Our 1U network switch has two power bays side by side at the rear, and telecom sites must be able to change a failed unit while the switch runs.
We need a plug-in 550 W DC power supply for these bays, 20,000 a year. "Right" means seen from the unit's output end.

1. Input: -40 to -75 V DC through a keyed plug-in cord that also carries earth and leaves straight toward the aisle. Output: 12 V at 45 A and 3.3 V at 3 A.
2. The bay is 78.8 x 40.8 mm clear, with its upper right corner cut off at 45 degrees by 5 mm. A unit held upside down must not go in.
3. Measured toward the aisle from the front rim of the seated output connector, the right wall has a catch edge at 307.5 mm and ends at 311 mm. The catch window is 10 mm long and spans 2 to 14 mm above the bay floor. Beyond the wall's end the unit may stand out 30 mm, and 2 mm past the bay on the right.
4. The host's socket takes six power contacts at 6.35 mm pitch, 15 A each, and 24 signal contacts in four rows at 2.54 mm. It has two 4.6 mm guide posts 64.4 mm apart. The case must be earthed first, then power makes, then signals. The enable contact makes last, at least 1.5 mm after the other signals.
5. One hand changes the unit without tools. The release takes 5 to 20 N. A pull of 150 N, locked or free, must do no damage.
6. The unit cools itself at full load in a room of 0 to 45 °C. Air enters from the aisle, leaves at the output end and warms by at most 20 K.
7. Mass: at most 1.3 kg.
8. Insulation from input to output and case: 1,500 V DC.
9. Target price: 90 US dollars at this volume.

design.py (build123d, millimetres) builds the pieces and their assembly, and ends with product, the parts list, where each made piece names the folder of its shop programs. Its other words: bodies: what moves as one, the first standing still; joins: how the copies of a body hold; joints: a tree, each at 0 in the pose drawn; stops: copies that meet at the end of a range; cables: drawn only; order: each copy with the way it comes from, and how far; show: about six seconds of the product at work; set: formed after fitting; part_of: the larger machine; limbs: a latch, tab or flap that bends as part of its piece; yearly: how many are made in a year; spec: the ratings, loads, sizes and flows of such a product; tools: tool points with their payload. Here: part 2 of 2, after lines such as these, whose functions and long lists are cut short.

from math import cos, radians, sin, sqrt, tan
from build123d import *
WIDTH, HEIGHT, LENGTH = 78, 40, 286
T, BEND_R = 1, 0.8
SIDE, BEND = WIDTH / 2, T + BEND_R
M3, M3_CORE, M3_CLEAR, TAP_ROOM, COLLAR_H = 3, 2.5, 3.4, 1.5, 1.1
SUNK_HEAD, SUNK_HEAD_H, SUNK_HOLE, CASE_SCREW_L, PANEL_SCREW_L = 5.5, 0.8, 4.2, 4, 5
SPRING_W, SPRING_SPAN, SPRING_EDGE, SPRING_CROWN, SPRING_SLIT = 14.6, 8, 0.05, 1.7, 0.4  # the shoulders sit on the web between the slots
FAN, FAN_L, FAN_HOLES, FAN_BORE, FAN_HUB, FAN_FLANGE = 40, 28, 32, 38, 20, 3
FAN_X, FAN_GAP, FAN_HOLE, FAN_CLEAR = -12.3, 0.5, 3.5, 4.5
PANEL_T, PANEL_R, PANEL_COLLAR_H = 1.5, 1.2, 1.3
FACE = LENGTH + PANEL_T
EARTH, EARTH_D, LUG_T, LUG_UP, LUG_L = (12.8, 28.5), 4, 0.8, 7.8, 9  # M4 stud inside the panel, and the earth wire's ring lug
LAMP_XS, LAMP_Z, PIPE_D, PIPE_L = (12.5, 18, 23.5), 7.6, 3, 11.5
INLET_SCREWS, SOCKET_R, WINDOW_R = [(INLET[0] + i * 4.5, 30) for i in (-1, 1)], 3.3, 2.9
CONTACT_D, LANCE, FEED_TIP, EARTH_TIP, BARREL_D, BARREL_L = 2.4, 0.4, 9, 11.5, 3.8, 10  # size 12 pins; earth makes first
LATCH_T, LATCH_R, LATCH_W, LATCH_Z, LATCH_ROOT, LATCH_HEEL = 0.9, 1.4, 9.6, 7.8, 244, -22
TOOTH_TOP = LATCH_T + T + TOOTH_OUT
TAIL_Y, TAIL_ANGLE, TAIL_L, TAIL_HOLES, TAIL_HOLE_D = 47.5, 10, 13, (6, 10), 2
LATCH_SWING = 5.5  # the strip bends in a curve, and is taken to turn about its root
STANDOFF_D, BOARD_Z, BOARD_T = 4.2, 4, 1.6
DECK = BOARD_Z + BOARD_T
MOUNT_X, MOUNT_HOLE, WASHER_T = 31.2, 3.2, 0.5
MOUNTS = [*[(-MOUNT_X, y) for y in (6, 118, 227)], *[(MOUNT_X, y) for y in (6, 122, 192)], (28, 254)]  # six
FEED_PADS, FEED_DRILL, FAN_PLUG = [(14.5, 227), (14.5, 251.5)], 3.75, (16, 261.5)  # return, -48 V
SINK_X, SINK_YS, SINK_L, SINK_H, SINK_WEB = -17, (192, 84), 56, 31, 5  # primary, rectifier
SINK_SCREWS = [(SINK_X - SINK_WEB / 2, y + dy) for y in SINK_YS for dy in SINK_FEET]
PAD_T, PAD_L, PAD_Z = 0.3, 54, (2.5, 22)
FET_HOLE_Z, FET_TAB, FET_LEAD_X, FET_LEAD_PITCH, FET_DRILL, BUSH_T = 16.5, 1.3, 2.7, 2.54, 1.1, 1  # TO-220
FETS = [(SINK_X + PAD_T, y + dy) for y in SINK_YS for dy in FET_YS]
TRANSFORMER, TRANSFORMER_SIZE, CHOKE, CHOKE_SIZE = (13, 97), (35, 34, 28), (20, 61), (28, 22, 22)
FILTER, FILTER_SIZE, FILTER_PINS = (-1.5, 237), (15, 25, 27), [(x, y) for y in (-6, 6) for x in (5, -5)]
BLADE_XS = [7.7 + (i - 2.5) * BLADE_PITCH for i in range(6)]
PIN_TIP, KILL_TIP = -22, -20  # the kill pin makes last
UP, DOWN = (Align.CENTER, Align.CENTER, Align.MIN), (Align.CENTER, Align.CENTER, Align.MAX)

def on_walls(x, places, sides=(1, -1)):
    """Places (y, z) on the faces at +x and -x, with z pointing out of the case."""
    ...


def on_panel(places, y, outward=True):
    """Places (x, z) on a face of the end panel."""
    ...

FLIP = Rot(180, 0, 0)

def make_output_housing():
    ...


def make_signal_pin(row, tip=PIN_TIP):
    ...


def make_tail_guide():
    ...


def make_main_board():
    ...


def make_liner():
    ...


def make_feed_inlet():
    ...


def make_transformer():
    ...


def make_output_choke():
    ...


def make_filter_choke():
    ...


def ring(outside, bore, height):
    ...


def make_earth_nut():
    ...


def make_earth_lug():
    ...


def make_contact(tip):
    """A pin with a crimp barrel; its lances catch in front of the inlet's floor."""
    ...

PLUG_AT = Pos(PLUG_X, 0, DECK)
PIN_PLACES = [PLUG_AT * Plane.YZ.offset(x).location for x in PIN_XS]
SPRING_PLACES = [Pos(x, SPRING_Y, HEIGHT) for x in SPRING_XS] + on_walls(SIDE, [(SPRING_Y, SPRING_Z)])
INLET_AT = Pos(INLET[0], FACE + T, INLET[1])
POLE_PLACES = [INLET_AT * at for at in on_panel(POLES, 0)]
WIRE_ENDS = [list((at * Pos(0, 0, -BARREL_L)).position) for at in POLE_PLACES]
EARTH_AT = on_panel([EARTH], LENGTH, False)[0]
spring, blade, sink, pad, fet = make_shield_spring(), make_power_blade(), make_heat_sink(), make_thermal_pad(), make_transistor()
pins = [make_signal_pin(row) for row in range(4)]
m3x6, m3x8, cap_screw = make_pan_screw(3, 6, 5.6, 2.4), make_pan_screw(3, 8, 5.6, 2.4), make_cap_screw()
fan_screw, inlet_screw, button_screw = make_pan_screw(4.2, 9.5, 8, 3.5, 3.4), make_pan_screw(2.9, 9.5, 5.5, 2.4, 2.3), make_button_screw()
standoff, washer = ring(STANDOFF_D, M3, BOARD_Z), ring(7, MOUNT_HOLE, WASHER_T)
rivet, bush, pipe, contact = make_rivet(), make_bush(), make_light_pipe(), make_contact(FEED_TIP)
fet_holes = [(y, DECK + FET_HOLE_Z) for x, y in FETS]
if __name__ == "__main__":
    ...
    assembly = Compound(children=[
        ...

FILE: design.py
        INLET_AT * make_feed_inlet(),  # Feed inlet-1
        *[at * contact for at in POLE_PLACES[::2]],  # Feed contact
        POLE_PLACES[1] * make_contact(EARTH_TIP),  # Earth contact-1
        *[at * inlet_screw for at in on_panel(INLET_SCREWS, LENGTH, False)],  # Inlet screw

        EARTH_AT * Pos(0, 0, -PANEL_T) * Cylinder(EARTH_D / 2, 10, align=UP),  # Earth stud-1
        EARTH_AT * ring(8, 4.3, LUG_T),  # Earth washer-1
        EARTH_AT * Pos(0, 0, LUG_T) * make_earth_lug(),  # Earth lug-1
        EARTH_AT * Pos(0, 0, 2 * LUG_T) * make_earth_nut(),  # Earth nut-1
        *[at * pipe for at in on_panel([(x, LAMP_Z) for x in LAMP_XS], FACE)],  # Light pipe
        *[Pos(x, y) * standoff for x, y in MOUNTS],  # Standoff
        Pos(0, 0, T) * make_liner(),  # Liner-1
        Pos(0, 0, BOARD_Z) * make_main_board(),  # Main board-1
        *[Pos(x, y, DECK) * washer for x, y in MOUNTS],  # Board washer
        *[Pos(x, y, DECK + WASHER_T) * washer for x, y in MOUNTS],  # Board lock washer
        *[Pos(x, y, DECK + 2 * WASHER_T) * m3x6 for x, y in MOUNTS],  # Board screw
        PLUG_AT * make_output_housing(),  # Output housing-1
        *[PLUG_AT * Pos(x, 0) * blade for x in BLADE_XS],  # Power blade
        PIN_PLACES[0] * make_signal_pin(0, KILL_TIP),  # Kill pin-1
        *[at * pins[0] for at in PIN_PLACES[1:]],  # Signal pin A
        *[at * pins[1] for at in PIN_PLACES],  # Signal pin B
        *[at * pins[2] for at in PIN_PLACES],  # Signal pin C
        *[at * pins[3] for at in PIN_PLACES],  # Signal pin D
        PLUG_AT * make_tail_guide(),  # Tail guide-1
        *[Pos(SINK_X, y, DECK) * sink for y in SINK_YS],  # Heat sink
        *[Pos(SINK_X + PAD_T, y, DECK) * Rot(0, -90, 0) * pad for y in SINK_YS],  # Thermal pad
        *[Pos(x, y, DECK) * fet for x, y in FETS[:4]],  # Bridge transistor
        *[Pos(x, y, DECK) * fet for x, y in FETS[4:]],  # Rectifier transistor
        *[at * bush for at in on_walls(SINK_X + PAD_T + FET_TAB, fet_holes, [1])],  # Bush
        *[at * washer for at in on_walls(SINK_X + PAD_T + FET_TAB + BUSH_T, fet_holes, [1])],  # Transistor lock washer
        *[at * m3x8 for at in on_walls(SINK_X + PAD_T + FET_TAB + BUSH_T + WASHER_T, fet_holes, [1])],  # Transistor screw
        *[Pos(x, y, BOARD_Z) * FLIP * button_screw for x, y in SINK_SCREWS],  # Sink screw
        Pos(*TRANSFORMER, DECK) * make_transformer(),  # Transformer-1
        Pos(*CHOKE, DECK) * make_output_choke(),  # Output choke-1
        Pos(*FILTER, DECK) * make_filter_choke(),  # Filter choke-1
    ])


def copies(name, first, last=None):
    """Names of copies: 1 to first, or first to last."""
    return [f"{name}-{i}" for i in (range(first, last + 1) if last else range(1, first + 1))]


def made(folder, material, finish, **more):
    return {"folder": folder, "material": material, "finish": finish, **more}


def put(names, way, travel):
    return {"put": [names] if isinstance(names, str) else names, "from": way, "travel": travel}


def clip_in(names, at):
    """A shield spring is hooked in by its spine, and swung down until its fingers snap into the far slot."""
    pivot, swung = at * Pos(0, 0.1 - SPRING_SPAN / 2, -0.95), Plane(at * Rot(30, 0, 0))
    return {**put(names, list(swung.z_dir), 5), "turn": {"at": list(pivot.position), "axis": list(swung.x_dir), "angle": 60}}


def sink_steps(n, transistor):
    four = 4 * n - 3, 4 * n
    return [{"put": [f"Heat sink-{n}"]}, put(f"Thermal pad-{n}", RIGHT, 15), put(copies(transistor, 4), RIGHT, 15),
            put(copies("Bush", *four), RIGHT, 15), put(copies("Transistor lock washer", *four), RIGHT, 15), put(copies("Transistor screw", *four), RIGHT, 20)]


RIGHT, LEFT, REAR, FRONT, ABOVE, BELOW = [1, 0, 0], [-1, 0, 0], [0, 1, 0], [0, -1, 0], [0, 0, 1], [0, 0, -1]
STEEL = "galvanised steel DX51D"
FAN_UNIT = "fan 40 x 40 x 28, 12 V 6.6 W, 24 CFM 400 Pa, PWM and tacho"
STANDOFFS = len(MOUNTS)
PIN_ROWS = [["Kill pin-1", *copies("Signal pin A", 5)], *[copies(f"Signal pin {row}", 6) for row in "BCD"]]
WOUND = ["Transformer-1", "Output choke-1", "Filter choke-1"]
CONTACTS = copies("Power blade", 6) + sum(PIN_ROWS, [])
SOLDERED = CONTACTS + copies("Bridge transistor", 4) + copies("Rectifier transistor", 4) + WOUND

product = {
    "name": "Hot-swap 550 W DC power supply",
    "yearly": 20000,
    "part_of": "1U network switch",
    "pieces": {
        "Base": made("base", STEEL, "zinc steel"),
        "Cover": made("cover", STEEL, "zinc steel"),
        "End panel": made("end_panel", STEEL, "zinc steel"),
        "Terminal hood": made("terminal_hood", STEEL, "zinc steel"),
        "Shield spring": made("shield_spring", "phosphor bronze", "copper", flexible=True),
        "Latch": made("latch", "stainless steel 420", "stainless steel"),
        "Thumb cap": made("thumb_cap", "PC-ABS V0", "#8fae4e plastic"),
        "Handle": made("handle", "stainless steel 304", "stainless steel"),
        "Rating label": made("rating_label", "PET", "#e4e4e4 plastic"),
        "Part label": made("part_label", "PET", "#e4e4e4 plastic"),
        "Liner": made("liner", "PC V0", "light grey plastic"),
        "Main board": made("main_board", "FR4", "green"),
        "Output housing": made("output_housing", "PBT-GF30 V0", "#262626 plastic"),
        "Tail guide": made("tail_guide", "PBT-GF30 V0", "#262626 plastic"),
        "Power blade": made("power_blade", "brass C260", "gold"),
        "Kill pin": made("kill_pin", "brass C260", "gold"),
        **{f"Signal pin {row}": made(f"signal_pin_{row.lower()}", "brass C260", "gold") for row in "ABCD"},
        "Heat sink": made("heat_sink", "aluminium 6063-T6", "aluminium"),
        "Thermal pad": made("thermal_pad", "silicone", "grey rubber"),
        "Fan frame": {"bought": FAN_UNIT, "material": "PBT-GF30 V0", "finish": "black plastic", "grams": 35},
        "Fan rotor": {"bought": FAN_UNIT, "material": "PBT-GF30 V0", "finish": "black plastic", "grams": 15},
        "Feed inlet": {"bought": "keyed latching panel inlet for 3 size 12 crimp pins, 25 A 300 V", "material": "PA6-GF30 V0", "finish": "black plastic", "grams": 4},
        "Feed contact": {"bought": "size 12 crimp pin, 4 mm2, 25 A", "material": "brass", "finish": "gold", "grams": 1},
        "Earth contact": {"bought": "size 12 first-mate crimp pin, 2.5 mm2, 25 A", "material": "brass", "finish": "gold", "grams": 1},
        "Bridge transistor": {"bought": "MOSFET IRFB4115, TO-220, 150 V, loss 4 W", "finish": "black plastic", "grams": 2},
        "Rectifier transistor": {"bought": "MOSFET IPP076N15N5, TO-220, 150 V, loss 3 W", "finish": "black plastic", "grams": 2},
        "Transformer": {"bought": "ferrite transformer PQ35, 5 : 2 + 2 turns, 150 kHz, 1500 V isolation, loss 7 W", "finish": "#e0c040 plastic", "grams": 115},
        "Output choke": {"bought": "flat-wire choke 2.2 uH 60 A, loss 2 W", "finish": "dark grey plastic", "grams": 55},
        "Filter choke": {"bought": "common-mode choke 2 x 1 mH 20 A, nanocrystalline ring, loss 1.2 W", "finish": "#b5652a plastic", "grams": 30},
        "Light pipe": {"bought": "press-in light pipe 3 x 11.5", "material": "PC", "finish": "clear", "grams": 0.1},
        "Bush": {"bought": "TO-220 insulating bush M3", "material": "PPS-GF40", "finish": "white plastic", "grams": 0.05},
        "Rivet": {"bought": "countersunk tubular rivet 2.5 x 3.5", "material": "steel", "finish": "zinc steel", "grams": 0.1, "set": True},
        **{name: {"bought": f"thin-head countersunk screw M3x{length}, head 5.5 x 0.8, cross recess, locking patch", "material": "steel",
                  "finish": "zinc steel", "grams": 0.3, "threads": [{"male": True, "d": M3, "pitch": 0.5, "from": [0, 0, -SUNK_HEAD_H], "to": [0, 0, -length]}]}
           for name, length in (("Case screw", CASE_SCREW_L), ("Panel screw", PANEL_SCREW_L))},
        "Earth lug": {"bought": "angled crimp ring lug M4, 2.5 mm2", "material": "copper", "finish": "tin", "grams": 1},
        "Earth washer": {"bought": "toothed lock washer M4, 8 x 0.8", "material": "steel", "finish": "zinc steel", "grams": 0.2},
        "Inlet screw": {"bought": "TAPPING 2.9x9.5"},
        "Fan screw": {"bought": "TAPPING 4.2x9.5"},
        "Handle screw": {"bought": "ISO4762 M2.5x8"},  # set with thread locker, which is not listed
        "Earth stud": {"bought": "STUD M4x10"},
        "Earth nut": {"bought": "ISO4032 M4"},
        "Standoff": {"bought": "STANDOFF M3x4"},
        "Board washer": {"bought": "ISO7089 M3"},
        "Board lock washer": {"bought": "DIN137 M3"},
        "Transistor lock washer": {"bought": "DIN137 M3"},
        "Board screw": {"bought": "ISO7045 M3x6"},
        "Transistor screw": {"bought": "ISO7045 M3x8"},
        "Sink screw": {"bought": "ISO7380 M3x8"},  # set with thread locker, which is not listed
    },
    "bodies": {"case": ["Base-1"], "rotor": ["Fan rotor-1"]},
    "joins": [
        *[[name, "Base-1", "press"] for name in copies("Standoff", STANDOFFS)],
        *[[name, "End panel-1", "press"] for name in ["Earth stud-1", *copies("Light pipe", 3)]],
        *[[name, "Cover-1", "snap"] for name in copies("Shield spring", 3)],
        *[[name, "Base-1", "snap"] for name in copies("Shield spring", 4, 5)],
        *[[name, "Latch-1", "stake"] for name in copies("Rivet", 2)],
        *[[name, "Output housing-1", "press"] for name in CONTACTS],
        *[[name, "Tail guide-1", "press"] for name in sum(PIN_ROWS[1:], [])],
        *[[name, "Main board-1", "solder"] for name in SOLDERED],  # transformer and chokes are also bedded in silicone
        *[[name, "Feed inlet-1", "snap"] for name in [*copies("Feed contact", 2), "Earth contact-1"]],
        ["Output housing-1", "Main board-1", "press"],
        ["Thumb cap-1", "Latch-1", "overmould"],
        ["Liner-1", "Base-1", "glue"], ["Rating label-1", "Cover-1", "glue"], ["Part label-1", "Cover-1", "glue"],
    ],
    "joints": [{"name": "fan", "type": "hinge", "on": "case", "moves": "rotor", "at": [FAN_X, LENGTH, HEIGHT / 2], "axis": FRONT}],
    "limbs": [{"name": "latch", "of": "Latch-1", "box": [[-LATCH_W, 0, -TAIL_L], [LATCH_W, TAIL_Y + TAIL_L + 1, TOOTH_TOP + 1]],
               "at": [SIDE - T - LATCH_T / 2, LATCH_ROOT, LATCH_Z], "axis": ABOVE, "range": [0, LATCH_SWING], "with": ["Thumb cap-1"]}],
    "stops": [{"joint": "latch", "at": LATCH_SWING, "between": ["latch", "End panel-1"]}],
    "cables": [  # the 4 mm2 feed wires are crimped to their contacts and soldered into the board before it goes in
        *[{"d": 4, "finish": colour, "through": [["case", end, FRONT], ["case", [(end[0] + x) / 2 + 2, y + 12, end[2] - 1], FRONT], ["case", [x, y, DECK], BELOW]]}
          for colour, end, (x, y) in zip(("red rubber", "black rubber"), WIRE_ENDS[::2], FEED_PADS)],
        {"d": 3.2, "finish": "green rubber", "through": [["case", WIRE_ENDS[1], FRONT], ["case", [EARTH[0], LENGTH - LUG_T - LUG_L, EARTH[1] + LUG_UP], REAR]]},
        {"d": 2.4, "finish": "black rubber", "through": [["case", [FAN_X + FAN / 2, LENGTH - FAN_L + 2, 14], RIGHT], ["case", [*FAN_PLUG, DECK + 6], BELOW]]},
    ],
    "order": [
        {"group": "connector", "steps": [{"put": ["Output housing-1"]}, put(copies("Power blade", 6), REAR, 26), *[put(row, REAR, 26) for row in PIN_ROWS],
                                         put("Tail guide-1", BELOW, 8)]},
        {"group": "bridge", "steps": sink_steps(1, "Bridge transistor")},
        {"group": "rectifier", "steps": sink_steps(2, "Rectifier transistor")},
        {"group": "board", "steps": [{"put": ["Main board-1"]}, put("@connector", ABOVE, 10), put("@bridge", ABOVE, 10), put("@rectifier", ABOVE, 10),
                                     put(copies("Sink screw", 4), BELOW, 12), put(WOUND, ABOVE, 40)]},
        {"group": "catch", "steps": [{"put": ["Latch-1"]}, put("Thumb cap-1", REAR, 20)]},  # moulded in place, not pushed on
        {"group": "panel", "steps": [
            {"put": ["End panel-1"]}, put("Earth stud-1", REAR, 12), *[put(f"Earth {name}-1", FRONT, 45) for name in ("washer", "lug", "nut")],
            put(copies("Light pipe", 3), REAR, 15), put("Terminal hood-1", REAR, 12),
            put("Feed inlet-1", REAR, 25), put(copies("Inlet screw", 2), FRONT, 45), put("Earth contact-1", FRONT, 50),
            put("Handle-1", REAR, 15), put(copies("Handle screw", 2), FRONT, 45),
            put(["Fan frame-1", "Fan rotor-1"], ABOVE, 45), put(copies("Fan screw", 4), REAR, 40)]},
        {"group": "lid", "steps": [{"put": ["Cover-1"]}, clip_in(copies("Shield spring", 3), SPRING_PLACES[0])]},
        {"put": ["Base-1"]}, put(copies("Standoff", STANDOFFS), BELOW, 8),
        {"put": ["@catch"], "path": [[-5, 0, 0], [0, 0, 40]]}, put(copies("Rivet", 2), RIGHT, 6),
        clip_in(["Shield spring-4"], SPRING_PLACES[3]), clip_in(["Shield spring-5"], SPRING_PLACES[4]),
        put("Liner-1", ABOVE, 40), put("@board", ABOVE, 40), *[put(copies(name, STANDOFFS), ABOVE, 40) for name in ("Board washer", "Board lock washer", "Board screw")],
        put("@panel", ABOVE, 45), put(copies("Case screw", 7, 8), BELOW, 8), put(copies("Feed contact", 2), FRONT, 22),
        put("@lid", ABOVE, 30), put([*copies("Case screw", 3), "Panel screw-1"], RIGHT, 8), put([*copies("Case screw", 4, 6), "Panel screw-2"], LEFT, 8),
        put(["Rating label-1", "Part label-1"], ABOVE, 5),
    ],
    "show": [{"move": {"latch": LATCH_SWING}, "seconds": 0.8}, {"move": {"latch": 0}, "seconds": 0.4}, {"light": True, "seconds": 0.8},
             {"move": {"fan": 2880}, "seconds": 4, "steady": True}],
    "spec": {
        "size": [None, 338, None], "grams": 1170, "volts": 48, "watts": 550,
        "mates": [["Fan frame-1", "fan 40"], ["End panel-1", "fan 40 seat"]],
        "swap": {"pull": REAR, "grip": "Handle-1", "release": "latch", "tools": False},  # the cord's plug is unlatched by hand
        "air": {"in": REAR, "watts": 61, "rise": 15, "inlet": 45},
        "amps": {**{name: 15 for name in copies("Power blade", 6)}, **{name: 16.5 for name in copies("Feed contact", 2)}},
        "live": {name: 75 for name in copies("Feed contact", 2)},
        "loads": [{"on": "Handle-1", "newtons": 150, "way": REAR}],
    },
}
